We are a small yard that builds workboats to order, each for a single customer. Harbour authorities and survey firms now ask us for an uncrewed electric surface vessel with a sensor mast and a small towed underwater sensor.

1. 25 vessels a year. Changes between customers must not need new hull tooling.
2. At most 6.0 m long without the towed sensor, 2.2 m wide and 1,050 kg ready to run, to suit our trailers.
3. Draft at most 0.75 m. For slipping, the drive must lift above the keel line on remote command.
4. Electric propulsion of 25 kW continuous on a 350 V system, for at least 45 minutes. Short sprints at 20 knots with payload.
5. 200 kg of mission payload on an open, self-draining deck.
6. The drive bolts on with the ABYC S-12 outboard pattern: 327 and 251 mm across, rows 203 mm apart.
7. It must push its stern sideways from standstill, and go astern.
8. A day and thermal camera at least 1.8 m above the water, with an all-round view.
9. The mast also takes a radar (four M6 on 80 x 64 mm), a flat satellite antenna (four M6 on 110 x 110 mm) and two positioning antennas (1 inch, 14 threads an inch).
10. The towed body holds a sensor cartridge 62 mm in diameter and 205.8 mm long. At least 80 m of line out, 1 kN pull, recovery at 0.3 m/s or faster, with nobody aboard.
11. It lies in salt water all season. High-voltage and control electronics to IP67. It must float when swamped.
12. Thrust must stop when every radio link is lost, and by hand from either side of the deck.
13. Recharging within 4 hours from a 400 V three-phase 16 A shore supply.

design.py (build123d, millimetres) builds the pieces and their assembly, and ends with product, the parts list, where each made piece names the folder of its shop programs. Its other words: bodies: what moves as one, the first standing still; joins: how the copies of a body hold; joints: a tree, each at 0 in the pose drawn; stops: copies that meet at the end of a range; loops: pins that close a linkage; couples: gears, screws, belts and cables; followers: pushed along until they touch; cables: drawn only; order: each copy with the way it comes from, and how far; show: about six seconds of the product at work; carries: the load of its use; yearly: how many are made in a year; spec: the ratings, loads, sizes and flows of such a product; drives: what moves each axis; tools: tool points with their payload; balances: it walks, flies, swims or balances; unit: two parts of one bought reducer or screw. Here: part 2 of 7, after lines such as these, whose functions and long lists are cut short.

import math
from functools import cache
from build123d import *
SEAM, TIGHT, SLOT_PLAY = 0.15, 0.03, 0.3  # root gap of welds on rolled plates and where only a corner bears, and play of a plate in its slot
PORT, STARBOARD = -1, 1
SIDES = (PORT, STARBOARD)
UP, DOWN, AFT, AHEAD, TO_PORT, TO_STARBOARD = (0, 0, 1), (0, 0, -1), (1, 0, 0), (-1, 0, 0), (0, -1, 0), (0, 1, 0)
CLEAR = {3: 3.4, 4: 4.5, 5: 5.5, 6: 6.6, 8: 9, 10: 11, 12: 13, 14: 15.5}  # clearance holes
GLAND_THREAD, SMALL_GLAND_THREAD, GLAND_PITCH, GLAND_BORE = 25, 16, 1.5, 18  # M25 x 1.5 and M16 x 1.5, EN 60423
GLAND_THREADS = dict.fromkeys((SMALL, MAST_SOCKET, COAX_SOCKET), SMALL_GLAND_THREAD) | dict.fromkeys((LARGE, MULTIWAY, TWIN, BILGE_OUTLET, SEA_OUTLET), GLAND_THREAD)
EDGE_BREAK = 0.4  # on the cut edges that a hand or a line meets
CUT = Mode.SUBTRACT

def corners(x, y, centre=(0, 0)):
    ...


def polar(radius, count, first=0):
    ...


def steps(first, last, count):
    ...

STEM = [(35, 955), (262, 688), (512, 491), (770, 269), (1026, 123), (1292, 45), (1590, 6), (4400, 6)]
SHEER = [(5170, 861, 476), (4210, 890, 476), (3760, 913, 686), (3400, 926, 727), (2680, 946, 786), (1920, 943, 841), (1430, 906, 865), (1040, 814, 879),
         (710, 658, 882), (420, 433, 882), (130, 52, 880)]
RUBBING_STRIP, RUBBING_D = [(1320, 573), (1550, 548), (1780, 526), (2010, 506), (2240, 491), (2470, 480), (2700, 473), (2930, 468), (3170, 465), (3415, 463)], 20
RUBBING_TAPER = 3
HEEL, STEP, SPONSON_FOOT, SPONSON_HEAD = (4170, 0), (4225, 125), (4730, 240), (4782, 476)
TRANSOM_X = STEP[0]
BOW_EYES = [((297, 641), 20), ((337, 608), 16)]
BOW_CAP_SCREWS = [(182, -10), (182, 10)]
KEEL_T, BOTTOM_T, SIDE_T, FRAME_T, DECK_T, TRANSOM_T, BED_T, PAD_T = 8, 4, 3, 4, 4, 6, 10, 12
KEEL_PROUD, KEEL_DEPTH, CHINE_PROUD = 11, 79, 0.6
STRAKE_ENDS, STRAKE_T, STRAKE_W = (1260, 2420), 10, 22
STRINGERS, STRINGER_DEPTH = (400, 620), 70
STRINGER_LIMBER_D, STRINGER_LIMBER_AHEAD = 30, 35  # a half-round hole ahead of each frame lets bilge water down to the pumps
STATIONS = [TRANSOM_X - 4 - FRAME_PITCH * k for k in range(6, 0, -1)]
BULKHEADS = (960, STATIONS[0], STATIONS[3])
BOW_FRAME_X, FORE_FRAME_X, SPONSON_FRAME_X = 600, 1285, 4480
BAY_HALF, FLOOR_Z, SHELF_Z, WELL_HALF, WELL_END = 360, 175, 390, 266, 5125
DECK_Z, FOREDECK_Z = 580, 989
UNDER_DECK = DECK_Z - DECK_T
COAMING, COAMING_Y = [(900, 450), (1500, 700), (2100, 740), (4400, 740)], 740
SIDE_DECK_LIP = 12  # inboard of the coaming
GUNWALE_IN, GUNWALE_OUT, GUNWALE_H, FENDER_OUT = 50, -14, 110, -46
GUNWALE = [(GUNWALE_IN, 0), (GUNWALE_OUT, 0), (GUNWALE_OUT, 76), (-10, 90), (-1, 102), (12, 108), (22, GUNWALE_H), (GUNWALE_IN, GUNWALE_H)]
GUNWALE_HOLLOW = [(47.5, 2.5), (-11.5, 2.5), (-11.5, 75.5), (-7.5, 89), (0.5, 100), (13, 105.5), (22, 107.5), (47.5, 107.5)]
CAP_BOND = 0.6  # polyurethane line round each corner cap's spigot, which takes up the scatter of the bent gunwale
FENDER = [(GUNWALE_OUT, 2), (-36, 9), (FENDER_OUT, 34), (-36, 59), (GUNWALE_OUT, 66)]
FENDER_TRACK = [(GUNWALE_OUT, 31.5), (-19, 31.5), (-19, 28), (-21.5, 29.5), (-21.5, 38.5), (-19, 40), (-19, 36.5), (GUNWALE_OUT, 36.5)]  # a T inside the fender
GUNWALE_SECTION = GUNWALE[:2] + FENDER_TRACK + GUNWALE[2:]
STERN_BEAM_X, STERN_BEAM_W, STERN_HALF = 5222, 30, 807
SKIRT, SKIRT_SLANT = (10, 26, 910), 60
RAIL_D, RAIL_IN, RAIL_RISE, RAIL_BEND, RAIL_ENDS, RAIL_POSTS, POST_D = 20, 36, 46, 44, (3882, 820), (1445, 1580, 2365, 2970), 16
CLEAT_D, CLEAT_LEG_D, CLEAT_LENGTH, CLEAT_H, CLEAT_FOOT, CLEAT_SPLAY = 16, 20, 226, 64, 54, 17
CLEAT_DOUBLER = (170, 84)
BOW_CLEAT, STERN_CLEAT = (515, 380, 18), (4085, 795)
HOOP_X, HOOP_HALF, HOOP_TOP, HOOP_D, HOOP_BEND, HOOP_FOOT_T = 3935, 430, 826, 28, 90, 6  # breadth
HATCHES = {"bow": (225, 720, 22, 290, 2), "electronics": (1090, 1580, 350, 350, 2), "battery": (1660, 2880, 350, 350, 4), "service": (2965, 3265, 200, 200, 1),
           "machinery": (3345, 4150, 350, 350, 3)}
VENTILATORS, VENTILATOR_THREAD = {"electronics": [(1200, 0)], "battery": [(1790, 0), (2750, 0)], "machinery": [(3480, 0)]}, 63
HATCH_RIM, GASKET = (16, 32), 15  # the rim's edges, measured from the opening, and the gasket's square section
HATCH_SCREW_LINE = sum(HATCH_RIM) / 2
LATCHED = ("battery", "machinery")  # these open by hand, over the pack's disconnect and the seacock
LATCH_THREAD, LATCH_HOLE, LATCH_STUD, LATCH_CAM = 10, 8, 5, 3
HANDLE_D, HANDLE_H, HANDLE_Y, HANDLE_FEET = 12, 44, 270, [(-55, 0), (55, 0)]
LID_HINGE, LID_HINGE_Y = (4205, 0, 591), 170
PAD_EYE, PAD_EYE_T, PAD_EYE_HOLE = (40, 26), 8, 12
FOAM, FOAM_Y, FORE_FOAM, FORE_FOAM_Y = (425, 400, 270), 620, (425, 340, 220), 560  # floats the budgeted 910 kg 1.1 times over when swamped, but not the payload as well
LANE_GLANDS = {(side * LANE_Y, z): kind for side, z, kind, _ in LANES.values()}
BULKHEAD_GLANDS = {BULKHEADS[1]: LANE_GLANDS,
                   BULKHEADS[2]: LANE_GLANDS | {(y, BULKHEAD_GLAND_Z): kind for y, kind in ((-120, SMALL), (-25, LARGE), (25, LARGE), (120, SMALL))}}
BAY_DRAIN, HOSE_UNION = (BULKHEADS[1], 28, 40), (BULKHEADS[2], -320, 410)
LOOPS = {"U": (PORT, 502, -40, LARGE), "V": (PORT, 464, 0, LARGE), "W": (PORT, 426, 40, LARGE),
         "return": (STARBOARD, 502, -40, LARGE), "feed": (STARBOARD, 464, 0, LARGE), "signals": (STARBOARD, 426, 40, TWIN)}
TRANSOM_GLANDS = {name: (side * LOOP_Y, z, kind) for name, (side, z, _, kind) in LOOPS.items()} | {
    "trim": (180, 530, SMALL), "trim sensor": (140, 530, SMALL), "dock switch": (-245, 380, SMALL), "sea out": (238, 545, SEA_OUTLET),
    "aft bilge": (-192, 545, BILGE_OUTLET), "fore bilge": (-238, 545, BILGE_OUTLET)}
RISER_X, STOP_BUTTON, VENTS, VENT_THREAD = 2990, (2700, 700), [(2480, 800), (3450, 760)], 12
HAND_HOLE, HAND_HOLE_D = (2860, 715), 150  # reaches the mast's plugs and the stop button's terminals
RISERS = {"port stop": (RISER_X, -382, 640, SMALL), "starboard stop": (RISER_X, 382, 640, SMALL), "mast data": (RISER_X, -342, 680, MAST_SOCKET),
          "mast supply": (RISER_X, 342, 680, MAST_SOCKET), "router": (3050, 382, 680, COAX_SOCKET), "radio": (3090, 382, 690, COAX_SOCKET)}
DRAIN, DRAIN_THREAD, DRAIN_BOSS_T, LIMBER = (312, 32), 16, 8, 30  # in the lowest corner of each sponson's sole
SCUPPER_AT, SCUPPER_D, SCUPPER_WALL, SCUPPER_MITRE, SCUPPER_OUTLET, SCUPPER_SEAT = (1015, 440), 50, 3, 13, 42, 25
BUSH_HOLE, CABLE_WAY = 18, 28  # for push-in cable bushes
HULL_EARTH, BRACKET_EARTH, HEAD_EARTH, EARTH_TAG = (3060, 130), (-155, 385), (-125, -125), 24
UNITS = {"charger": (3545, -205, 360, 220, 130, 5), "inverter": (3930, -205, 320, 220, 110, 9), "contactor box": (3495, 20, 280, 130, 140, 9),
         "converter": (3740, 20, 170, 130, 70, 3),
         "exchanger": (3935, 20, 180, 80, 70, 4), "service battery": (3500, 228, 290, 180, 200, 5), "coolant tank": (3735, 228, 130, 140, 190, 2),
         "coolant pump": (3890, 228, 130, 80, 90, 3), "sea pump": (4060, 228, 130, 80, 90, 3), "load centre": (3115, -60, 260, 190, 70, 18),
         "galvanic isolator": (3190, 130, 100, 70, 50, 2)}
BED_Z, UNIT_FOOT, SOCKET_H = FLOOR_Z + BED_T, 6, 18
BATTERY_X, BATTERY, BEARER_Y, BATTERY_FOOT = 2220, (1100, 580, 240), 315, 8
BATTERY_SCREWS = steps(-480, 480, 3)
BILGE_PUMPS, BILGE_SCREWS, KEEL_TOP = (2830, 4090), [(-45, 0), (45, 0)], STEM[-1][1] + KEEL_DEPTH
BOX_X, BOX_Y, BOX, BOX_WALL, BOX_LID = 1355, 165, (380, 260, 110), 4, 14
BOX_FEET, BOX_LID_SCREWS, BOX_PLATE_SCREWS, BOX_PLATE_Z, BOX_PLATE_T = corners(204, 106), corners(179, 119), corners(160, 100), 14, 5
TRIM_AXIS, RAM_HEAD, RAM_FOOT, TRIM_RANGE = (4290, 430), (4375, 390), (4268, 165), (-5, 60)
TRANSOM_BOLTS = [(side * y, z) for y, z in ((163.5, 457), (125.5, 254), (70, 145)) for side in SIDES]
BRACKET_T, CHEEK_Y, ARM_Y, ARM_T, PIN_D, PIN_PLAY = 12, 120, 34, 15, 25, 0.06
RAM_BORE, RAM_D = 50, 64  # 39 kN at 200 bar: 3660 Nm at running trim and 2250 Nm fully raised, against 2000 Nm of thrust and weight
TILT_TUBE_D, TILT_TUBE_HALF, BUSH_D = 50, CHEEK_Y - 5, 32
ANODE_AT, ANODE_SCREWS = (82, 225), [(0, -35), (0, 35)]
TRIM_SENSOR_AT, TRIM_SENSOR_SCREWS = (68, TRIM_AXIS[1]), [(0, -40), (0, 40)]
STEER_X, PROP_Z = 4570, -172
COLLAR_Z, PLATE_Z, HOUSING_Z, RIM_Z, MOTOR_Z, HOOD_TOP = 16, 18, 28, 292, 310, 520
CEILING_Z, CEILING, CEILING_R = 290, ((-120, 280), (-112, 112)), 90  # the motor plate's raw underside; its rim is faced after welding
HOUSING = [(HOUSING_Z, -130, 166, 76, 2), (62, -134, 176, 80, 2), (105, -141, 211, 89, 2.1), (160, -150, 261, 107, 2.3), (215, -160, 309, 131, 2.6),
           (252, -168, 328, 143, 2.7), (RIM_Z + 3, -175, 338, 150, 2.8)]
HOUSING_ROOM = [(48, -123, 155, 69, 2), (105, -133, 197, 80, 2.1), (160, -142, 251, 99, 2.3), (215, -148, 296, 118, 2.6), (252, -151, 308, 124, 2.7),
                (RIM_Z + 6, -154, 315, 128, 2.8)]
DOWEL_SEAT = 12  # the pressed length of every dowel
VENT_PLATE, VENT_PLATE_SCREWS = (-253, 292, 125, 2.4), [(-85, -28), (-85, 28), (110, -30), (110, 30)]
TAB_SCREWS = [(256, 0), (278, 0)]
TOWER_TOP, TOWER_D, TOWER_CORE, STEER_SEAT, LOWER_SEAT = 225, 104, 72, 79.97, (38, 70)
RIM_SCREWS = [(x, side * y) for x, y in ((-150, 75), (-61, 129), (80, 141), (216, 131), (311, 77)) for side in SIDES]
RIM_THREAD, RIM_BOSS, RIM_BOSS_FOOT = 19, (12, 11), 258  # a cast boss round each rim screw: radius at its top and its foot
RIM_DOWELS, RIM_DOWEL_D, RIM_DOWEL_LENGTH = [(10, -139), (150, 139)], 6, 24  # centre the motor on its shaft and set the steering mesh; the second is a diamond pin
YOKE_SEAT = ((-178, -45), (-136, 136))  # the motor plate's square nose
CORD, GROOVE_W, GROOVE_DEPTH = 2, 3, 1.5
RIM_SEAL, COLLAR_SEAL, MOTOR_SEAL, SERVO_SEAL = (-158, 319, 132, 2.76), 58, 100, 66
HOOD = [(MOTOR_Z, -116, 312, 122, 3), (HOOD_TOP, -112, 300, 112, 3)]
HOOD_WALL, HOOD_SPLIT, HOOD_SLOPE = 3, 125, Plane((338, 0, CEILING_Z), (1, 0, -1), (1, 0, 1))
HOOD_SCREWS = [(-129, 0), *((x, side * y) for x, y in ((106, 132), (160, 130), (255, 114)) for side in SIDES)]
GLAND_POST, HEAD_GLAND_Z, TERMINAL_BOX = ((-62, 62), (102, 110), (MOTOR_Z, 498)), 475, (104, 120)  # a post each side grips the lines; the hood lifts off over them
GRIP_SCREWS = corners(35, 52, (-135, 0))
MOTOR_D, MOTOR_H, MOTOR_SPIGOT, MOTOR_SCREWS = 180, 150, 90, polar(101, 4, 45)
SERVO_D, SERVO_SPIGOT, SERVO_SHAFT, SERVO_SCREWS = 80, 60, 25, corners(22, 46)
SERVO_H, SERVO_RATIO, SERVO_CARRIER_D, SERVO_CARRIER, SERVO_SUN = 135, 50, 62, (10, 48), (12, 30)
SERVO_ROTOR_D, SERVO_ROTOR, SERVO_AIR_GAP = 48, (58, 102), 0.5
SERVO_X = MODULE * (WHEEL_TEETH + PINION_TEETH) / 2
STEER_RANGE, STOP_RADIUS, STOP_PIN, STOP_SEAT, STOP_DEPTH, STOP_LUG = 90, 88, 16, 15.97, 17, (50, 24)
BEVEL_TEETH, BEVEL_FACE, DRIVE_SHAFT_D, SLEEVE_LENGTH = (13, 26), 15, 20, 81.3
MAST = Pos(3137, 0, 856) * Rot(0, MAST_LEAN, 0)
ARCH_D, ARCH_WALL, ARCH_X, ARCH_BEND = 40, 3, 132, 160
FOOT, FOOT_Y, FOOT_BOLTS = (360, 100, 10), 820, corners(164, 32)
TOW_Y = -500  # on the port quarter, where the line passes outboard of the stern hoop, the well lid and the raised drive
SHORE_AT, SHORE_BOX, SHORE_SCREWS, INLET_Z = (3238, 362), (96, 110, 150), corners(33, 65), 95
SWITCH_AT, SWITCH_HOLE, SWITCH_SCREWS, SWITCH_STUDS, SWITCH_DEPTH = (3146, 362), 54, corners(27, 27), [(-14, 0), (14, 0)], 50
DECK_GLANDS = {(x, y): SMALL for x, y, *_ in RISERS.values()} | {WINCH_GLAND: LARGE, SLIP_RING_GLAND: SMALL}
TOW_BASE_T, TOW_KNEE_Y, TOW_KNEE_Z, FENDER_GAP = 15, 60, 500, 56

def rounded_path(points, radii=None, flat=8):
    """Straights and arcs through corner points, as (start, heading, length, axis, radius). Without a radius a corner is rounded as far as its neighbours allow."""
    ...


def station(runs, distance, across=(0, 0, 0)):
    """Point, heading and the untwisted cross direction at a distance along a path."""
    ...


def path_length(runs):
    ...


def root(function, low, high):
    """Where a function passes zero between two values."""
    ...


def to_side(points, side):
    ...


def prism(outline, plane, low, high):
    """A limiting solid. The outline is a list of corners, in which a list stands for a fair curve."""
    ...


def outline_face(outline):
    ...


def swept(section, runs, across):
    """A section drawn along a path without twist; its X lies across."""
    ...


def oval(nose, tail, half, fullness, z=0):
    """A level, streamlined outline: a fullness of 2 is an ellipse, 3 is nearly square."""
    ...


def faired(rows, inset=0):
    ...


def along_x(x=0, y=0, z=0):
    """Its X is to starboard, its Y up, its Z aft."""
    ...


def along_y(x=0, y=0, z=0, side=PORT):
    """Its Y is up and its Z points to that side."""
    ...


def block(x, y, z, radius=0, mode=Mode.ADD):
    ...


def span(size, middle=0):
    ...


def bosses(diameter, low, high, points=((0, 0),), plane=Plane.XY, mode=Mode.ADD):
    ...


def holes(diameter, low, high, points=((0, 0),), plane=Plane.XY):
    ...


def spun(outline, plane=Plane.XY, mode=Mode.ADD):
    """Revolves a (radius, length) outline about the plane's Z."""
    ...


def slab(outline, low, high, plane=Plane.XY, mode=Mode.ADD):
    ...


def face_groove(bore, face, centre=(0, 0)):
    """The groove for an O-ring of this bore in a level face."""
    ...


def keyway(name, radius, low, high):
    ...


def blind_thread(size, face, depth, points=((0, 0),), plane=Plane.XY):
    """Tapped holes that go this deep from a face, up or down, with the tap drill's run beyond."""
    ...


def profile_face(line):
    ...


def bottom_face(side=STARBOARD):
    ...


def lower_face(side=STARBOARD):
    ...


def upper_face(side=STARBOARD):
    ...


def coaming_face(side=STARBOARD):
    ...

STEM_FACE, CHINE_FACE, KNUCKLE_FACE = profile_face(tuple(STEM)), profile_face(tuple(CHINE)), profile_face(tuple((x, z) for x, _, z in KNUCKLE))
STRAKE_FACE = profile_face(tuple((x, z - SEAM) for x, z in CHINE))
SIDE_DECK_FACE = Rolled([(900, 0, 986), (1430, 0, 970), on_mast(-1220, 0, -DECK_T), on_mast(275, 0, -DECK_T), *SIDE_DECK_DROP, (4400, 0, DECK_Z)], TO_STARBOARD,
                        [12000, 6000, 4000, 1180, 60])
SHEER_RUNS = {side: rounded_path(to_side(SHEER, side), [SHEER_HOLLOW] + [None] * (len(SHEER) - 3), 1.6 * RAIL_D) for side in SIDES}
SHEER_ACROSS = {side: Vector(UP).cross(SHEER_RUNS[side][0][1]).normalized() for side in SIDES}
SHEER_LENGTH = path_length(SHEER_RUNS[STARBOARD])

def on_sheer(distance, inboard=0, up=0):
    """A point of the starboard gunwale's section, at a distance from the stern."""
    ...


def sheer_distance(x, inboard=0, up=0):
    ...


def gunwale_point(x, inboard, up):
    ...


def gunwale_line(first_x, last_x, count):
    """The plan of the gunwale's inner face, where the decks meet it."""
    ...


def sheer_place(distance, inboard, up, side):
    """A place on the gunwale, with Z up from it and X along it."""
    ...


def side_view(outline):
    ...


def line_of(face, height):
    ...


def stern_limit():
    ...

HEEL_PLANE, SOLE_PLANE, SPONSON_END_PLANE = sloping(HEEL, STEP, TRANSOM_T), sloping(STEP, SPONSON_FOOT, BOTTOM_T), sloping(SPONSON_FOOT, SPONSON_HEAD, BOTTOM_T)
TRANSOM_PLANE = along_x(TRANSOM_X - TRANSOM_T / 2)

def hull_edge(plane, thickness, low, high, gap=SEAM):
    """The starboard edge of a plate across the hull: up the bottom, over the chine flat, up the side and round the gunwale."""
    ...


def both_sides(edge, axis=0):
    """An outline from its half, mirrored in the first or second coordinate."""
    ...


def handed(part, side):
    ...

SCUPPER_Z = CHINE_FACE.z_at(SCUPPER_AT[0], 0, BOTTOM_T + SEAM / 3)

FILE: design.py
def make_upper_side(side):
    top = [on_sheer(s, root(lambda a: upper_face().height(on_sheer(s, a, -SEAM)), -60, 60), -SEAM) for s in steps(330, SHEER_LENGTH + 110, 130)]
    with BuildPart() as plate:
        add(upper_face().plate(-SIDE_T, side_view([line_of(KNUCKLE_FACE, 0), [(p.X, p.Z) for p in top]]), stern_limit()))
    return handed(plate.part, side)


def keel_blank():
    """Keel and stem in one bar, with the bow eye."""
    top, inner_heel = SHEER[-1][2] - 1, HEEL[0] - TRANSOM_T / HEEL_PLANE.y_dir.Z - 0.05
    edge = lambda height: [(x, STEM_FACE.z_at(x, 0, height)) for x in steps(root(lambda x: STEM_FACE.height((x, 0, top)) - height, 0, 400), 2000, 42)]
    heel = lambda z: (inner_heel + z * (STEP[0] - HEEL[0]) / STEP[1], z)
    with BuildPart() as bar:
        with BuildSketch(Plane.XZ.offset(-KEEL_T / 2)):
            add(outline_face([edge(-KEEL_PROUD), heel(STEM[-1][1] - KEEL_PROUD), heel(KEEL_TOP), edge(KEEL_DEPTH)[::-1]]))
            add(outline_face([[(205, 742), (262, 655), (296, 610), (338, 592), (396, 594)], (300, 700)]))
            for centre, diameter in BOW_EYES:
                with Locations(centre):
                    Circle(diameter / 2, mode=CUT)
            with Locations([(x, STEM_FACE.z_at(x, 0, 13)) for x in (BAY_DRAIN[0] - 40, *BILGE_PUMPS)]):
                Circle(9, mode=CUT)  # limber holes
        extrude(amount=KEEL_T)
    return bar.part


def keel_edges(bar):
    """The edges that stand outside the plating."""
    return [edge for edge in bar.edges() if abs((edge @ 0.5).Y) > KEEL_T / 3 and STEM_FACE.height(tuple(edge @ 0.5)) < 0]


def make_keel():
    blank = keel_blank()
    with BuildPart() as bar:
        add(blank)
        chamfer(keel_edges(bar.part), EDGE_BREAK)
    return bar.part


def make_strake(side):
    """The spray strake under the outer edge of the forward chine."""
    edge = lambda inset: [(x, lower_face().y_at(x, CHINE_FACE.z_at(x), inset)) for x in steps(*STRAKE_ENDS, 24)]
    with BuildPart() as bar:
        add(STRAKE_FACE.plate(-STRAKE_T, prism([edge(STRAKE_W + 2), edge(2)[::-1]], Plane.XY, 0, 1000)))
    return handed(bar.part, side)


# ================================================================ Framing
def stringer_top(x, y):
    return bottom_face().z_at(x, y) + STRINGER_DEPTH


def make_stringer(y):
    xs, end = steps(BULKHEADS[1] + FRAME_T / 2 + 0.1, 2400, 16), TRANSOM_X - TRANSOM_T - 0.1
    foot = lambda x: (x, bottom_face().z_at(x, y + FRAME_T / 2, SEAM / 2))
    with BuildPart() as bar:
        slab([[foot(x) for x in xs], foot(end), (end, stringer_top(end, y)), [(x, stringer_top(x, y)) for x in xs[::-1]]], *span(FRAME_T), Plane.XZ)
        holes(STRINGER_LIMBER_D, *span(FRAME_T), [foot(x - STRINGER_LIMBER_AHEAD) for x in (*STATIONS[1:], end)], Plane.XZ)
    return bar.part


def make_frame(x, top=UNDER_DECK, floor=None, bay=BAY_HALF):
    """A bulkhead, or with a floor height an open frame; slotted over keel and stringers."""
    front = x - FRAME_T / 2
    with BuildPart() as frame:
        with BuildSketch():
            add(outline_face(both_sides(hull_edge(along_x(x), FRAME_T, None, top, TIGHT if BOW_FRAME_X < x < BULKHEADS[1] else SEAM))))
            Rectangle(KEEL_T + SLOT_PLAY, 2 * STEM_FACE.z_at(front, 0, KEEL_DEPTH + SEAM), mode=CUT)
            for y in STRINGERS if x > BULKHEADS[1] else ():
                with Locations((y, 0), (-y, 0)):
                    Rectangle(FRAME_T + SLOT_PLAY, 2 * (stringer_top(front, y) + SEAM), mode=CUT)
            if floor:
                with Locations((0, floor + 500)):
                    RectangleRounded(2 * bay, 1000, 8, mode=CUT)
                with Locations([(side * 45, bottom_face().z_at(x, 45)) for side in SIDES]):
                    Circle(18, mode=CUT)  # limber holes
            if floor == FLOOR_Z:
                with Locations([(side * FOAM_Y, 430) for side in SIDES]):
                    RectangleRounded(340, 170, 60, mode=CUT)
        extrude(amount=FRAME_T / 2, both=True)
        for point, kind in BULKHEAD_GLANDS.get(x, {}).items():
            holes(GLAND_THREADS[kind], *span(FRAME_T), [point])
        if BULKHEADS[1] < x < BULKHEADS[2]:
            holes(BUSH_HOLE, *span(FRAME_T), LANE_GLANDS)
        for bulkhead, y, z in (BAY_DRAIN, HOSE_UNION):
            if bulkhead == x:
                holes(GLAND_THREAD, *span(FRAME_T), [(y, z)])
    return frame.part


def make_transom():
    with BuildPart() as plate:
        slab(both_sides(hull_edge(TRANSOM_PLANE, TRANSOM_T, STEP[1], UNDER_DECK)), *span(TRANSOM_T))
        holes(CLEAR[12], *span(TRANSOM_T), TRANSOM_BOLTS)
        for y, z, kind in TRANSOM_GLANDS.values():
            holes(GLAND_THREADS[kind], *span(TRANSOM_T), [(y, z)])
    return plate.part


def make_transom_doubler():
    with BuildPart() as plate:
        block(span(400), (BED_Z, 495), (-PAD_T, 0), 12)
        block(span(190), (STEP[1] + 2, BED_Z + 20), (-PAD_T, 0), 12)  # behind the ram's foot
        holes(CLEAR[12], -PAD_T, 0, TRANSOM_BOLTS)
    return plate.part


def make_heel_plate():
    with BuildPart() as plate:
        slab(both_sides(hull_edge(HEEL_PLANE, TRANSOM_T, None, math.dist(HEEL, STEP) - 2.5)), *span(TRANSOM_T))
    return plate.part


def make_sponson_plate(plane, low, high, gap=SEAM, drain=False, window=False):
    inner = WELL_HALF + FRAME_T + 0.1
    with BuildPart() as plate:
        slab([(inner, high), (inner, low), *hull_edge(plane, BOTTOM_T, low, high, gap)], *span(BOTTOM_T))
        if drain:
            holes(DRAIN_THREAD, *span(BOTTOM_T), [DRAIN])
        if window:
            block((inner + 70, 760), (low + 110, high - 70), span(BOTTOM_T), 50, CUT)
            holes(2 * LIMBER, *span(BOTTOM_T), [(inner, low)])
    return plate.part


def make_sponson_sole():
    return make_sponson_plate(SOLE_PLANE, 1.1, math.dist(STEP, SPONSON_FOOT), SEAM / 3, drain=True)


def make_sponson_end():
    return make_sponson_plate(SPONSON_END_PLANE, 3.7, (UNDER_DECK - 0.87 - SPONSON_FOOT[1]) / SPONSON_END_PLANE.y_dir.Z)


def make_sponson_frame():
    low = root(lambda z: SOLE_PLANE.to_local_coords(Vector(SPONSON_FRAME_X + FRAME_T / 2, 0, z)).Z + BOTTOM_T / 2 + 0.1, 0, 500)
    return make_sponson_plate(along_x(SPONSON_FRAME_X), low, UNDER_DECK, window=True)


def make_well_wall():
    """The inner wall of a sponson, which runs on as a girder under the platform."""
    end = STERN_BEAM_X - STERN_BEAM_W / 2
    with BuildPart() as plate:
        slab([STEP, SPONSON_FOOT, SPONSON_HEAD, (end, SPONSON_HEAD[1]), (end, UNDER_DECK), (TRANSOM_X, UNDER_DECK)], *span(FRAME_T), Plane.XZ)
    return plate.part


def unit_screws(name):
    x, y, length, width, *_ = UNITS[name]
    return corners(length / 2 - 15, width / 2 + 10, (x, y))


def make_machinery_bed():
    with BuildPart() as bed:
        with BuildSketch():
            Polygon(*both_sides([(BULKHEADS[2] + FRAME_T / 2, -190), (3300, -190), (3335, -348), (TRANSOM_X - TRANSOM_T, -348)], 1), align=None)
            for x, y, length, width, *_ in UNITS.values():
                with Locations((x, y)):
                    RectangleRounded(length - 20, width - 16, 15, mode=CUT)
            with Locations((BILGE_PUMPS[1], 70)):
                RectangleRounded(124, 160, 15, mode=CUT)  # for bilge pump and seacock
            with Locations((TRANSOM_X, 0)):
                RectangleRounded(190, 210, 15, mode=CUT)  # for the lowest transom bolts
        extrude(amount=BED_T)
        holes(6, 0, BED_T, [p for name in UNITS for p in unit_screws(name)] + [HULL_EARTH])
    return bed.part


def make_electronics_bed():
    with BuildPart() as bed:
        block((BOX_X - 222, BULKHEADS[1] - FRAME_T / 2), span(600), (0, BED_T), 10)
        for side in SIDES:
            block(span(340, BOX_X), span(200, side * BOX_Y), (0, BED_T), 20, CUT)
            holes(6, 0, BED_T, [(BOX_X + x, side * BOX_Y + y) for x, y in BOX_FEET])
    return bed.part


def make_battery_bearer():
    with BuildPart() as bar:
        block((BULKHEADS[1] + FRAME_T / 2 + 0.1, BULKHEADS[2] - FRAME_T / 2 - 0.1), span(60), (0, PAD_T))
        holes(8, 0, PAD_T, [(BATTERY_X + x, 0) for x in BATTERY_SCREWS])
    return bar.part


def make_pad(length, width, thickness, hole, points, ways=()):
    """A plate with screw holes, and ways for cables."""
    with BuildPart() as pad:
        with BuildSketch():
            RectangleRounded(length, width, 8)
            with Locations(points):
                Circle(hole / 2, mode=CUT)
        extrude(amount=thickness)
        if ways:
            holes(CABLE_WAY, 0, thickness, ways)
    return pad.part


def make_foam_block(size):
    with BuildPart() as foam:
        Box(*size)
    return foam.part


# ================================================================ Gunwales and decks
def make_gunwale(side):
    with BuildPart() as gunwale:
        add(swept(Face(outline_face(GUNWALE_SECTION).outer_wire(), [outline_face(GUNWALE_HOLLOW).outer_wire()]), SHEER_RUNS[STARBOARD], SHEER_ACROSS[STARBOARD]))
    return handed(gunwale.part, side)


def fender_section():
    """A hollow D whose slit back closes behind the head of the track."""
    hollow = [(-19, 58), (-33, 53), (-40, 34), (-33, 15), (-19, 10)]
    return outline_face([FENDER, FENDER_TRACK[-1], FENDER_TRACK[-2], hollow, FENDER_TRACK[1], FENDER_TRACK[0]])


def make_fender(side):
    with BuildPart() as fender:
        add(swept(fender_section(), SHEER_RUNS[STARBOARD], SHEER_ACROSS[STARBOARD]))
    return handed(fender.part, side)


def make_stern_fender(side):
    """The length on that side of the towing bracket."""
    with BuildPart() as fender:
        extrude(Plane.XY.offset(side * STERN_HALF) * fender_section(), STERN_HALF - side * TOW_Y - FENDER_GAP / 2, (0, 0, -side))
    return fender.part


def make_stern_track():
    with BuildPart() as track:
        slab(FENDER_TRACK, -STERN_HALF, STERN_HALF)
    return track.part


def make_box_tube(width, height, length, wall):
    with BuildPart() as tube:
        with BuildSketch():
            RectangleRounded(width, height, wall + 1)
            RectangleRounded(width - 2 * wall, height - 2 * wall, 1, mode=CUT)
        extrude(amount=length / 2, both=True)
    return tube.part


def make_skirt():
    """Its forward end runs out to a point where the gunwale rises."""
    (aft, fore), (low, high), slant = span(SKIRT[2]), span(SKIRT[1]), math.tan(math.radians(SKIRT_SLANT))
    with BuildPart() as bar:
        slab([(fore - low * slant, low), (aft, low), (aft, high), (fore - high * slant, high)], *span(SKIRT[0]), Plane.XZ)
    return bar.part


def make_corner_cap(side):
    """The gunwale's and fender's section, turned through the platform's corner."""
    outline = lambda points: [(GUNWALE_IN - a, b) for a, b in points]
    (inner, floor), _, (outer, top) = outline(GUNWALE_HOLLOW[:3])
    with BuildPart() as cap:
        revolve(Plane.XZ * outline_face([*outline(GUNWALE[:2]), outline(FENDER), *outline(GUNWALE[2:])]), Axis.Z, 90)
        slab([(5, 5), [(56, 5), (40, 40), (5, 56)]], 0, 88, mode=CUT)
        for inset, mode in ((CAP_BOND, Mode.ADD), (6, CUT)):  # a spigot in the gunwale's end takes the blows
            block((-50, 0), (inner + inset, outer - inset), (floor + inset, top - inset), mode=mode)
    return handed(cap.part, side)


def make_bow_cap():
    inner, outer = (on_sheer(SHEER_LENGTH - 1, a, GUNWALE_H / 2) for a in (GUNWALE_IN, FENDER_OUT))
    seat = SHEER[-1][2]
    with BuildPart() as cap:
        with BuildSketch(Plane.XY.offset(860)) as plan:
            Polygon(*both_sides([(inner.X, inner.Y), (outer.X, outer.Y), (0, 45)], 1), align=None)
            fillet(plan.vertices().group_by(Axis.X)[0], 25)
        extrude(amount=140)
        slab([(0, 874), (6, 868), (70, 868), (80, seat), (200, seat), (200, 990), (85, 990), (75, 968), (6, 955), (0, 948)], -100, 100, Plane.XZ, Mode.INTERSECT)
        for side in SIDES:
            split(bisect_by=Plane(sheer_place(SHEER_LENGTH + 0.05, 0, 0, side) * Rot(0, 90, 0)), keep=Keep.TOP)
        slab(both_sides([(66, 56), (12, 36)], 1), 860, 945, mode=CUT)  # aft of this pocket it is solid, and shuts the stemhead
        block((inner.X - 5, inner.X + 30), span(38), (955, FOREDECK_Z - DECK_T))  # tongue under the foredeck
        holes(2.8, FOREDECK_Z - 20, FOREDECK_Z, BOW_CAP_SCREWS)
    return cap.part


def hatch_outline(name, grow):
    first, last, narrow, wide, _ = HATCHES[name]
    edge = outline_face(both_sides([(first + 10, narrow - 10), (last - 10, wide - 10)], 1)).outer_wire()
    return Face(edge.offset_2d(10 + grow))


def hatch_screws(name):
    first, last, narrow, wide, spaces = HATCHES[name]
    flare, out = math.atan2(wide - narrow, last - first - 20), 10 + HATCH_SCREW_LINE
    row = [(x - out * math.sin(flare), y + out * math.cos(flare)) for x, y in zip(steps(first + 10, last - 10, spaces), steps(narrow - 10, wide - 10, spaces))]
    return both_sides(row, 1) + [(last + HATCH_SCREW_LINE, 0)] + [(first - HATCH_SCREW_LINE, 0)] * (narrow == wide)


def hatch_fasteners(latched):
    return [Pos(*point, hatch_z(name) + BED_T + DECK_T) for name in HATCHES if (name in LATCHED) == latched for point in hatch_screws(name)]


def hatch_handles(name):
    return [((HATCHES[name][0] + HATCHES[name][1]) / 2, side * HANDLE_Y) for side in SIDES if name not in ("bow", "service")]


def hatch_z(name):
    return FOREDECK_Z if name == "bow" else DECK_Z


def make_hatch_layer(name, thickness, hole, ring=True):
    """A hatch's lid, or the rim that it is screwed or latched down on."""
    with BuildPart() as layer:
        extrude(hatch_outline(name, HATCH_RIM[1]), thickness, UP)
        if ring:
            extrude(hatch_outline(name, HATCH_RIM[0]), thickness, UP, mode=CUT)
        elif name in VENTILATORS:
            holes(VENTILATOR_THREAD + 1, 0, thickness, VENTILATORS[name])
        holes(hole, 0, thickness, hatch_screws(name))
    return layer.part


def make_hatch_gasket(name):
    """A sponge strip inside the rim and its screws; the lid squeezes it by a third."""
    with BuildPart() as gasket:
        extrude(hatch_outline(name, GASKET), GASKET / 2, both=True)
        extrude(hatch_outline(name, 0), GASKET / 2, both=True, mode=CUT)
    return gasket.part


def make_latch_socket():
    """The stud's cross pin passes the slot, and turns under the cam."""
    with BuildPart() as socket:
        bosses(LATCH_THREAD, 1 - BED_T, 0)
        holes(LATCH_HOLE - 0.2, -BED_T, -LATCH_CAM)
        holes(LATCH_STUD + 0.2, -LATCH_CAM, 0)
        block(span(2.4), span(LATCH_HOLE - 0.6), (-LATCH_CAM, 0), mode=CUT)
    return socket.part


def make_latch_stud():
    """Drawn shut, with its wing folded flat, and without the spring in its head and the cam's ramp and detent."""
    pin = -DECK_T - LATCH_CAM - 1
    with BuildPart() as latch:
        spun([(0, pin - 3), (LATCH_STUD / 2 - 1, pin - 3), (LATCH_STUD / 2, pin - 2), (LATCH_STUD / 2, 0), (8, 0), (8, 4), (6, 7), (0, 7)])
        bosses(2, *span(LATCH_HOLE - 1), plane=along_x(z=pin))
        block((-3, 20), span(26), (1.5, 4), 5)
        block((10, 17), span(19), (1.5, 4), 3, CUT)
    return latch.part


def make_deck():
    """One self-draining deck from the forward bulkhead to the end of the platform."""
    first, last = BULKHEADS[0] + FRAME_T / 2 + 0.1, STERN_BEAM_X - STERN_BEAM_W / 2
    dip, corner = root(lambda x: gunwale_point(x, 0, 0).Z - DECK_Z - 3, 3800, 4200), SHEER[0][0] - 3
    side = [(x, min(face.y_at(x, UNDER_DECK, SEAM) for face in (lower_face(), upper_face()))) for x in steps(first, dip, 60)]
    inner = [(x, y - SEAM) for x, y in gunwale_line(dip, corner, 12)]
    with BuildPart() as deck:
        slab(both_sides([side, inner, (corner, STERN_HALF), (last, STERN_HALF)], 1), 0, DECK_T)
        for name in list(HATCHES)[1:]:
            extrude(hatch_outline(name, 0), DECK_T, UP, mode=CUT)
        block((TRANSOM_X + 3, WELL_END), span(2 * WELL_HALF - 6), (0, DECK_T), 20, CUT)
        holes(32, 0, DECK_T, [*DECK_GLANDS, SHORE_AT])
        holes(SWITCH_HOLE + 4, 0, DECK_T, [SWITCH_AT])
        holes(SCUPPER_D + SEAM, 0, DECK_T, both_sides([SCUPPER_AT], 1))
    return deck.part


def make_scupper_tube():
    """It stands on the chine flat, and ends flush with the deck."""
    with BuildPart() as tube:
        bosses(SCUPPER_D, -SCUPPER_D, DECK_Z - SCUPPER_Z)
        holes(SCUPPER_D - 2 * SCUPPER_WALL, -SCUPPER_D, DECK_Z - SCUPPER_Z)
        split(bisect_by=Plane(Rot(0, SCUPPER_MITRE, 0)), keep=Keep.TOP)
    return tube.part


def make_scupper_valve():
    """Drawn without the floating ball that shuts it against spray from below."""
    seat, spigot, flange = SCUPPER_SEAT / 2, SCUPPER_D / 2 - SCUPPER_WALL - 0.5, SCUPPER_D / 2 - 0.5
    return make_turned([(seat, 1.5), (flange, 1.5), (flange, 0), (spigot, 0), (spigot, -49), (spigot - 1, -50), (spigot - 2.5, -50), (spigot - 2.5, -10), (seat, -4)])


def make_foredeck():
    with BuildPart() as deck:
        slab(both_sides([gunwale_line(on_sheer(SHEER_LENGTH, GUNWALE_IN).X + 2, BULKHEADS[0] + FRAME_T / 2, 24)], 1), 0, DECK_T)
        extrude(hatch_outline("bow", 0), DECK_T, UP, mode=CUT)
        holes(4, 0, DECK_T, BOW_CAP_SCREWS)
    return deck.part


def side_deck_blank(side):
    first, last = BULKHEADS[0] + FRAME_T / 2 + 0.05, 4275  # its toe laps onto the deck
    inner = [(x, coaming_face().y_at(x, 0, SIDE_DECK_LIP)) for x in steps(last, first, 40)]
    with BuildPart() as deck:
        add(SIDE_DECK_FACE.plate(DECK_T, prism([gunwale_line(first, last, 70), inner], Plane.XY, 0, 1200)))
        holes(CLEAR[10], -10, 5, FOOT_BOLTS, Plane(MAST * Pos(0, FOOT_Y)))
        holes(CABLE_WAY, -10, 5, [(-ARCH_X, 0), (ARCH_X, 0)], Plane(MAST * Pos(0, FOOT_Y)))
    return handed(deck.part, side)


def make_side_deck(side):
    blank = side_deck_blank(STARBOARD)
    with BuildPart() as deck:
        add(blank)
        chamfer([edge for edge in deck.edges() if edge.length > 2 * DECK_T and coaming_face().height(tuple(edge @ 0.5)) > SIDE_DECK_LIP - 1], EDGE_BREAK)
    return handed(deck.part, side)


def make_coaming(side):
    """The inner wall of the buoyant side box."""
    first, last = BULKHEADS[0] + FRAME_T - 0.4, 4228
    top = [(x, SIDE_DECK_FACE.z_at(x, 0, -SEAM)) for x in [*steps(first, last - 15, 70), last]]
    leads = [(x, z) for x, y, z, _ in RISERS.values() if y * side > 0]
    with BuildPart() as wall:
        add(coaming_face().plate(-DECK_T, side_view([top, (last, DECK_Z), (first, DECK_Z)])))
        for diameter, points in ((SMALL_GLAND_THREAD, leads), (GLAND_THREAD, [STOP_BUTTON]), (VENT_THREAD, VENTS), (HAND_HOLE_D, [HAND_HOLE])):
            holes(diameter, -10, 10, points, along_y(y=COAMING_Y))
    return handed(wall.part, side)

def make_well_lid():
    with BuildPart() as lid:
        block((LID_HINGE[0] + 13, WELL_END + 10), span(2 * WELL_HALF + 30), (0, DECK_T), 20)
        block(span(30, WELL_END - 50), span(110), (0, DECK_T), 14, CUT)  # hand hole
    return lid.part


def make_pad_eye():
    length, height = PAD_EYE
    return make_lug(both_sides([(-length / 2, 0)]), (0, height / 2), height / 2, PAD_EYE_HOLE, PAD_EYE_T)


def make_hinge_leaf(moving):
    """One leaf of a weld-on hinge about Z, with X aft and Y up."""
    drop = DECK_Z - LID_HINGE[2]
    with BuildPart() as leaf:
        if moving:
            bosses(16, -19.8, 19.8)
            block((0, 50), (drop + DECK_T, drop + 2 * DECK_T), span(39.6))
            holes(8.2, -20, 20)
        else:
            for low, high in ((-40, -20), (20, 40)):
                bosses(16, low, high)
                block((-18, 6), (drop, -4), (low, high))
            bosses(8, -40, 40)
    return leaf.part


# ================================================================ Rails and deck fittings
def make_bent(runs, diameter, wall=0):
    with BuildPart() as tube:
        section = Face(Wire.make_circle(diameter / 2), [Wire.make_circle(diameter / 2 - wall)] if wall else [])
        add(swept(section, runs, next(run[3] for run in runs if run[4])))
    return tube.part


def rubbing_strip_path(side):
    """A round bar that is welded along the side plate."""
    heights = profile_face(tuple(RUBBING_STRIP))
    line = [Vector(x, upper_face().y_at(x, heights.z_at(x), -SEAM / 3 - SIDE_T - RUBBING_D / 2), heights.z_at(x)) for x in steps(RUBBING_STRIP[0][0], RUBBING_STRIP[-1][0], 24)]
    return rounded_path(to_side([line[0], *(b + (b * 2 - a - c) / 8 for a, b, c in zip(line, line[1:], line[2:])), line[-1]], side), flat=1.6 * RUBBING_D)


def make_rubbing_strip(side):
    bar = make_bent(rubbing_strip_path(side), RUBBING_D)
    with BuildPart() as strip:
        add(bar)
        chamfer(strip.faces().filter_by(GeomType.PLANE).edges(), RUBBING_TAPER)
    return strip.part


def rail_path(side):
    """Parallel to the gunwale, with both ends turned down onto it."""
    up, runs = GUNWALE_H + RAIL_RISE, SHEER_RUNS[STARBOARD]
    first, last = (sheer_distance(x, RAIL_IN, up) for x in RAIL_ENDS)
    points, radii = [], []
    for k, run in enumerate(runs):
        low, high = max(first, path_length(runs[:k])), min(last, path_length(runs[:k + 1]))
        if run[4] and high > low:
            half, chord = (high - low) / run[4] / 2, (on_sheer(high, RAIL_IN, up) - on_sheer(low, RAIL_IN, up)).length
            points.append(on_sheer(low, RAIL_IN, up) + station(runs, low)[1] * (chord / 2 / math.cos(half)))
            radii.append(chord / 2 / math.sin(half))
    aft, fore = (on_sheer(s, RAIL_IN, up) + station(runs, s)[1] * way * (RAIL_BEND + 1.8 * RAIL_D) for s, way in ((first, -1), (last, 1)))
    return rounded_path(to_side([rail_foot(aft), aft, *points, fore, rail_foot(fore)], side), [RAIL_BEND, *radii, RAIL_BEND])


def rail_foot(corner):
    """The point of the gunwale's top that lies square under a corner of the rail."""
    s = root(lambda s: (corner - on_sheer(s)).dot(station(SHEER_RUNS[STARBOARD], s)[1]), *span(400, sheer_distance(corner.X)))
    up = on_sheer(s, 0, 1) - on_sheer(s)
    return corner - up * up.dot(corner - on_sheer(s, RAIL_IN, GUNWALE_H + 0.03))


def stern_hoop_path():
    foot = DECK_Z + BED_T + HOOP_FOOT_T
    return rounded_path([(0, -HOOP_HALF, foot), (0, -HOOP_HALF, HOOP_TOP), (0, HOOP_HALF, HOOP_TOP), (0, HOOP_HALF, foot)], [HOOP_BEND] * 2)


def handle_path():
    return rounded_path([(x, 0, z) for x, z in both_sides([HANDLE_FEET[0], (HANDLE_FEET[0][0], HANDLE_H)])], [2 * HANDLE_D] * 2)


def make_ring(bore, diameter, length):
    with BuildPart() as ring:
        with BuildSketch():
            Circle(diameter / 2)
            if bore:
                Circle(bore / 2, mode=CUT)
        extrude(amount=length)
    return ring.part


CLEAT_LEG = (CLEAT_H - CLEAT_D / 2) / math.cos(math.radians(CLEAT_SPLAY))


def make_cleat_leg():
    with BuildPart() as leg:
        bosses(CLEAT_LEG_D, -10, CLEAT_LEG + 10)
        split(bisect_by=Plane(Rot(0, CLEAT_SPLAY, 0)), keep=Keep.TOP)
        split(bisect_by=Plane(Pos(0, 0, CLEAT_LEG) * Rot(0, CLEAT_SPLAY, 0)), keep=Keep.BOTTOM)
    return leg.part


def make_bow_cleat_doubler():
    """Under the foredeck, from the bow frame forward along the gunwale."""
    first, last = BOW_CLEAT[0] - CLEAT_DOUBLER[0] / 2, BOW_FRAME_X - FRAME_T / 2 - 2
    with BuildPart() as plate:
        slab([(first, 270), *((x, y - 5) for x, y in gunwale_line(first, last, 2)), (last, 270)], *span(BED_T))
    return plate.part


def make_stern_cleat_doubler():
    with BuildPart() as plate:
        block(*map(span, CLEAT_DOUBLER), (0, BED_T), 8)
    return plate.part


# ================================================================ Trim bracket and yoke
def make_bracket_plate():
    with BuildPart() as plate:
        with BuildSketch() as outline:
            Polygon(*both_sides([(110, STEP[1] + 2), (150, 230), (190, 420), (190, 490)]), align=None)
            fillet(outline.vertices(), 15)
        extrude(amount=BRACKET_T)
        holes(CLEAR[12], 0, BRACKET_T, TRANSOM_BOLTS)
        holes(6, 0, BRACKET_T, [(side * ANODE_AT[0], ANODE_AT[1] + z) for side in SIDES for _, z in ANODE_SCREWS] + [(TRIM_SENSOR_AT[0], TRIM_SENSOR_AT[1] + z)
                for _, z in TRIM_SENSOR_SCREWS])
        holes(6, 0, BRACKET_T, [BRACKET_EARTH])
    return plate.part


def make_lug(foot, centre, radius, bore, thickness, more=(), points=()):
    """A plate in side view whose outline runs anticlockwise along the foot and round an eye."""
    def touch(point, way):
        offset = Vector(point) - Vector(centre)
        return Vector(centre) + offset.normalized().rotate(Axis.Z, way * math.degrees(math.acos(radius / offset.length))) * radius

    with BuildPart() as lug:
        with BuildSketch(Plane.XZ):
            with BuildLine():
                straight = Polyline(touch(foot[0], -1), *foot, touch(foot[-1], 1))
                TangentArc(straight @ 1, straight @ 0, tangent=straight % 1)
            make_face()
        extrude(amount=thickness / 2, both=True)
        holes(bore, *span(thickness), [centre], Plane.XZ)
        if points:
            holes(more, *span(thickness), points, Plane.XZ)
    return lug.part


def make_bracket_cheek():
    return make_lug([(TRANSOM_X + BRACKET_T, 482), (TRANSOM_X + BRACKET_T, 320)], TRIM_AXIS, 34, PIN_D, BRACKET_T)


def make_ram_lug():
    """It runs on up the plate as a rib, past the middle bolts to the height of the cheeks."""
    face = TRANSOM_X + BRACKET_T
    return make_lug([(face + 17, 232), (face + 17, 335), (face + 5, 360), (face, 360), (face, 136)], RAM_FOOT, 27, PIN_D, ARM_T)


def make_yoke_arm(thickness, ram_hole):
    """The ram's pin bears in the inner arms, and goes in through the outer ones."""
    return make_lug([(STEER_X - 168, MOTOR_Z), (STEER_X - 95, MOTOR_Z), (STEER_X - 95, 320), (STEER_X - 172, 422)], TRIM_AXIS, 38, TILT_TUBE_D + 0.2, thickness,
                    ram_hole, [RAM_HEAD])


def make_trim_code_ring():
    """Half a ring, which lies on the front of the tilt tube."""
    with BuildPart() as ring:
        bosses(TILT_TUBE_D + 8, 0, 10)
        holes(TILT_TUBE_D + 0.1, 0, 10)
        split(bisect_by=Plane.YZ, keep=Keep.TOP)
    return ring.part


def make_turned(outline):
    with BuildPart() as turned_piece:
        spun(outline)
    return turned_piece.part


def pin_outline(grip):
    radius = (PIN_D - PIN_PLAY) / 2
    return [(16.5, -5), (17, -4.5), (17, 0), (radius, 0), (radius, grip - 0.7), (radius - 1, grip + 0.3)]


def make_pin(grip):
    with BuildPart() as pin:
        spun([(0, -5), *pin_outline(grip), (0, grip + 0.3)])
        blind_thread(8, grip + 0.3, -20)
    return pin.part


RAM_LENGTH = math.dist(RAM_FOOT, RAM_HEAD)


def make_ram_barrel():
    with BuildPart() as barrel:
        bosses(44, *span(2 * ARM_Y - 1), plane=Plane.XZ)
        bosses(36, 0, 45)
        bosses(RAM_D, 42, 200)
        bosses(60, 70, 160, [(0, 58)])  # pump, valves and motor
        holes(PIN_D, -ARM_Y, ARM_Y, plane=Plane.XZ)
        holes(RAM_BORE, 60, 183)
        holes(22, 183, 200)
    return barrel.part


def make_ram_rod():
    with BuildPart() as rod:
        bosses(RAM_BORE - 0.1, 70, 96)
        bosses(21.9, 96, RAM_LENGTH)
        bosses(44, *span(2 * ARM_Y - 1), [(0, RAM_LENGTH)], Plane.XZ)
        holes(PIN_D, -ARM_Y, ARM_Y, [(0, RAM_LENGTH)], Plane.XZ)
    return rod.part


def make_sensor_block(size, screws, hole):
    """A potted sensor or an anode, on a strap with two holes along Y."""
    with BuildPart() as sensor:
        block(span(size[0]), span(size[1]), (0, size[2]), 4)
        block(span(size[0] - 4), span(2 * screws[1][1] + 16), (0, 4), 4)
        holes(hole, 0, 4, screws)
    return sensor.part


# ================================================================ Drive head
def tower():
    """The boss that carries both steering bearings, as cast."""
    return Solid.make_cone(TOWER_D / 2 - 3, TOWER_D / 2, TOWER_TOP + 3 - 40, Plane.XY.offset(40))


def housing_room():
    room = faired(HOUSING_ROOM) - tower()
    return room.fillet(6, room.edges().group_by(Axis.Z)[0])


def along_rim(section):
    """A section drawn round the line of the rim's seal."""
    path = oval(*RIM_SEAL, RIM_Z).outer_wire()
    return Solid.sweep(Plane(path @ 0, UP, path % 0) * Face(section), path)


def housing_body():
    """The outside as cast. The rim's bosses run out downward into the wall."""
    top, foot = RIM_BOSS
    with BuildPart() as body:
        add(faired(HOUSING))
        for x, y in RIM_SCREWS:
            spun([(0, RIM_BOSS_FOOT - 22), (2, RIM_BOSS_FOOT - 22), (foot, RIM_BOSS_FOOT), (top, HOUSING[-1][0]), (0, HOUSING[-1][0])], Plane((x, y, 0), (-x, -y, 0), UP))
    return body.part


def make_drive_housing():
    casting = housing_body()
    with BuildPart() as housing:
        add(casting)
        add(housing_room(), mode=CUT)
        split(bisect_by=Plane.XY.offset(RIM_Z), keep=Keep.BOTTOM)
        holes(TOWER_D + 4, TOWER_TOP, RIM_Z)
        seat = STEER_SEAT / 2
        spun([(0, HOUSING_Z), (49, HOUSING_Z), (49, LOWER_SEAT[0]), (seat + 1, LOWER_SEAT[0]), (seat, LOWER_SEAT[0] + 1), (seat, LOWER_SEAT[1]),
              (TOWER_CORE / 2, LOWER_SEAT[1]),
              (TOWER_CORE / 2, TOWER_TOP - 16), (seat, TOWER_TOP - 16), (seat, TOWER_TOP - 1), (seat + 1, TOWER_TOP), (0, TOWER_TOP)], mode=CUT)
        add(along_rim(Wire.make_rect(2 * GROOVE_DEPTH, GROOVE_W)), mode=CUT)
        blind_thread(8, RIM_Z, -RIM_THREAD, RIM_SCREWS)
        holes(RIM_DOWEL_D - 0.02, RIM_Z - DOWEL_SEAT - 1, RIM_Z, RIM_DOWELS)
        blind_thread(6, HOUSING_Z, 12, VENT_PLATE_SCREWS)
    return housing.part


def make_ventilation_plate():
    with BuildPart() as plate:
        extrude(oval(*VENT_PLATE, PLATE_Z), HOUSING_Z - PLATE_Z, UP)
        holes(98, PLATE_Z, HOUSING_Z)
        holes(CLEAR[5], PLATE_Z, HOUSING_Z, TAB_SCREWS)
        with Locations([Plane((x, y, PLATE_Z), z_dir=DOWN) for x, y in VENT_PLATE_SCREWS]):
            CounterSinkHole(CLEAR[6] / 2, 6.72, counter_sink_angle=90)
    return plate.part


def make_trim_tab():
    with BuildPart() as tab:
        add(faired([(-42, 292, 301, 2, 2), (PLATE_Z, 244, 294, 10, 2)]))
        holes(5, PLATE_Z - 8, PLATE_Z, TAB_SCREWS)
    return tab.part


ENCODER_Y, ENCODER_SCREWS, ENCODER_GLAND = 58, [(0, -22), (0, 22)], (112, 82)
SPIGOTS = [(MOTOR_SPIGOT, MOTOR_SEAL, (0, 0)), (SERVO_SPIGOT, SERVO_SEAL, (SERVO_X, 0))]
# The motor plate's screw threads are blind, so that none leads water into the housing
PLATE_THREADS, PLATE_THREAD_DEPTH = {5: HOOD_SCREWS, 6: [*((SERVO_X + x, y) for x, y in SERVO_SCREWS), HEAD_EARTH], 8: MOTOR_SCREWS}, 12


def motor_plate_blank():
    with BuildPart() as blank:
        extrude(oval(*HOUSING[-1][1:], CEILING_Z), MOTOR_Z - CEILING_Z, UP)
        block(*YOKE_SEAT, (CEILING_Z, MOTOR_Z), 12)
        bosses(2 * RIM_BOSS[0], CEILING_Z, MOTOR_Z, RIM_SCREWS)
        for spigot, _, centre in SPIGOTS:
            holes(spigot - 4, CEILING_Z, MOTOR_Z, [centre])
    return blank.part


def make_motor_plate():
    blank = motor_plate_blank()
    with BuildPart() as plate:
        add(blank)
        split(bisect_by=Plane.XY.offset(RIM_Z), keep=Keep.TOP)
        block(*CEILING, (CEILING_Z, RIM_Z), CEILING_R)
        holes(RIM_DOWEL_D + 0.02, RIM_Z, MOTOR_Z, RIM_DOWELS)
        for spigot, seal, centre in SPIGOTS:
            holes(spigot, CEILING_Z, MOTOR_Z, [centre])
            face_groove(seal, MOTOR_Z, centre)
        holes(CLEAR[8], RIM_Z, MOTOR_Z, RIM_SCREWS)
        holes(SMALL_GLAND_THREAD, CEILING_Z, MOTOR_Z, [ENCODER_GLAND])
        for size, points in PLATE_THREADS.items():
            blind_thread(size, MOTOR_Z, -PLATE_THREAD_DEPTH, points)
        blind_thread(6, CEILING_Z, PLATE_THREAD_DEPTH, [(x, ENCODER_Y) for _, x in ENCODER_SCREWS])
    return plate.part


def make_diamond_dowel(diameter, length):
    """Its free end is relieved along X, toward the round dowel."""
    relief = ((0.4, 0), (0.1, 0.53), (0.7, 0.53), (0.7, -0.53), (0.1, -0.53))  # in diameters
    with BuildPart() as dowel:
        bosses(diameter, 0, length)
        for side in SIDES:
            slab([(side * x * diameter, y * diameter) for x, y in relief], DOWEL_SEAT, length, mode=CUT)
    return dowel.part


def make_gland_post():
    length, thickness, height = GLAND_POST
    with BuildPart() as post:
        block(length, thickness, height)
        fillet(post.edges().filter_by(Axis.Y).group_by(Axis.Z)[-1], 4)
        holes(GLAND_THREAD, -thickness[1], -thickness[0], [(x, HEAD_GLAND_Z) for side, _, x, _ in LOOPS.values() if side == STARBOARD], Plane.XZ)
    return post.part


def make_stop_lug():
    """Welded under the motor plate; the steering gear's pin meets it one degree past full lock."""
    face = STOP_PIN / 2 + STOP_RADIUS * math.sin(math.radians(STEER_RANGE + 1 - 90))
    with BuildPart() as lug:
        block((face, face + STOP_LUG[0]), span(ARM_T), (CEILING_Z - STOP_LUG[1], CEILING_Z))
    return lug.part


@cache
def hood_body(inset):
    with BuildPart() as body:
        add(faired([(HOOD[0][0] - inset, *HOOD[0][1:]), (HOOD_TOP - inset, *HOOD[1][1:])], inset))
        split(bisect_by=HOOD_SLOPE.offset(-inset), keep=Keep.BOTTOM)
        fillet([e for e in body.edges().group_by(Axis.Z)[-1] if e.geom_type != GeomType.LINE and e.center().X < 100], 14 - inset)
    return body.part


def make_hood(fore):
    """The forward hood covers the motor, the aft one the steering servo."""
    outer, room = hood_body(0), hood_body(HOOD_WALL)
    (_, half), (inner, face), (_, top) = GLAND_POST
    room -= [Solid.make_box(2 * half + 8, 40, top + 4, Plane((-half - 4, side * (inner + 20) - 20, 0))) for side in SIDES]
    with BuildPart() as hood:
        add(outer)
        bosses(30, MOTOR_Z, MOTOR_Z + 6, [(x + (HOOD_SPLIT - x) * 0.02, y * 0.96) for x, y in HOOD_SCREWS])
        block(span(2 * half + 8), span(2 * face), (MOTOR_Z, top + 4))
        add(room, mode=CUT)
        holes(CLEAR[5], MOTOR_Z, MOTOR_Z + 6, HOOD_SCREWS)
        split(bisect_by=Plane.YZ.offset(HOOD_SPLIT + (-0.2 if fore else 0.2)), keep=Keep.BOTTOM if fore else Keep.TOP)
        if fore:
            for side in SIDES:
                slab(both_sides([(half + 9, MOTOR_Z - 1), (half + 1, MOTOR_Z + 9), (half + 1, top + 1)]), inner - 16, face + 20, along_y(side=side), CUT)
                block((-125, -90), span(ARM_T + 2, side * (ARM_Y + ARM_T / 2)), (MOTOR_Z - 1, 349), mode=CUT)
        else:
            holes(4, -HOOD_WALL, 0, GRIP_SCREWS, HOOD_SLOPE)
    return hood.part


def make_tail_grip():
    with BuildPart() as grip:
        slab([(190, 438), (308, 320), (342, 320), (346, 298), (366, 298), (386, 335), (305, 417), (228, 470)], -78, 78, Plane.XZ)
        fillet([e for e in grip.edges() if HOOD_SLOPE.to_local_coords(e.center()).Z > 24], 8)
        slab(both_sides([(-190, 55), (-50, 55)], 1), 0, 44, HOOD_SLOPE, CUT)
        block((322, 360), span(110), (290, 340), 10, CUT)  # finger recess
        bosses(10, 0, 45, GRIP_SCREWS, HOOD_SLOPE)
        holes(2.8, 0, 14, GRIP_SCREWS, HOOD_SLOPE)
    return grip.part


def make_motor_stator():
    with BuildPart() as motor:
        spun([(21, -4), (MOTOR_SPIGOT / 2 - 0.02, -4), (MOTOR_SPIGOT / 2 - 0.02, 0), (MOTOR_D / 2, 0), (MOTOR_D / 2, MOTOR_H - 5), (MOTOR_D / 2 - 5, MOTOR_H),
              (0, MOTOR_H),
              (0, MOTOR_H - 6), (20.05, MOTOR_H - 6), (20.05, MOTOR_H - 22), (53, MOTOR_H - 22), (53, 20), (20.05, 20), (20.05, 0)])
        bosses(26, 0, 10, polar(97, 4, 45))
        holes(CLEAR[8], 0, 10, MOTOR_SCREWS)
        block(*map(span, TERMINAL_BOX), (MOTOR_H, MOTOR_H + 30), 4)  # terminals, resolver plug and coolant ports
    return motor.part


def make_motor_rotor():
    with BuildPart() as rotor:
        bosses(40, 0, MOTOR_H - 6.1)
        bosses(104, 20.1, MOTOR_H - 24)
        holes(DRIVE_SHAFT_D + 0.01, 0, 50)
        keyway("motor", DRIVE_SHAFT_D / 2, 0, 50)
    return rotor.part


def make_servo_case():
    """From the flange up: the planetary head's ring, the stator, then brake, encoder and driver."""
    with BuildPart() as servo:
        bosses(SERVO_SPIGOT - 0.04, -20, 0)
        block(span(64), span(110), (0, 10), 8)
        bosses(SERVO_D, 0, SERVO_H)
        holes(CLEAR[6], 0, 10, SERVO_SCREWS)
        holes(32.1, -20, 10)
        holes(SERVO_CARRIER_D + 2, *SERVO_CARRIER)
        holes(SERVO_SUN[0] + 0.1, SERVO_CARRIER[1], SERVO_H - 15)
        holes(SERVO_ROTOR_D + 2 * SERVO_AIR_GAP, SERVO_ROTOR[0] - 0.1, SERVO_ROTOR[1] + 0.1)
    return servo.part


def make_servo_rotor():
    """Its shaft ends in the planetary head's sun."""
    with BuildPart() as rotor:
        bosses(*SERVO_SUN, SERVO_H - 15.1)
        bosses(SERVO_ROTOR_D, *SERVO_ROTOR)
    return rotor.part
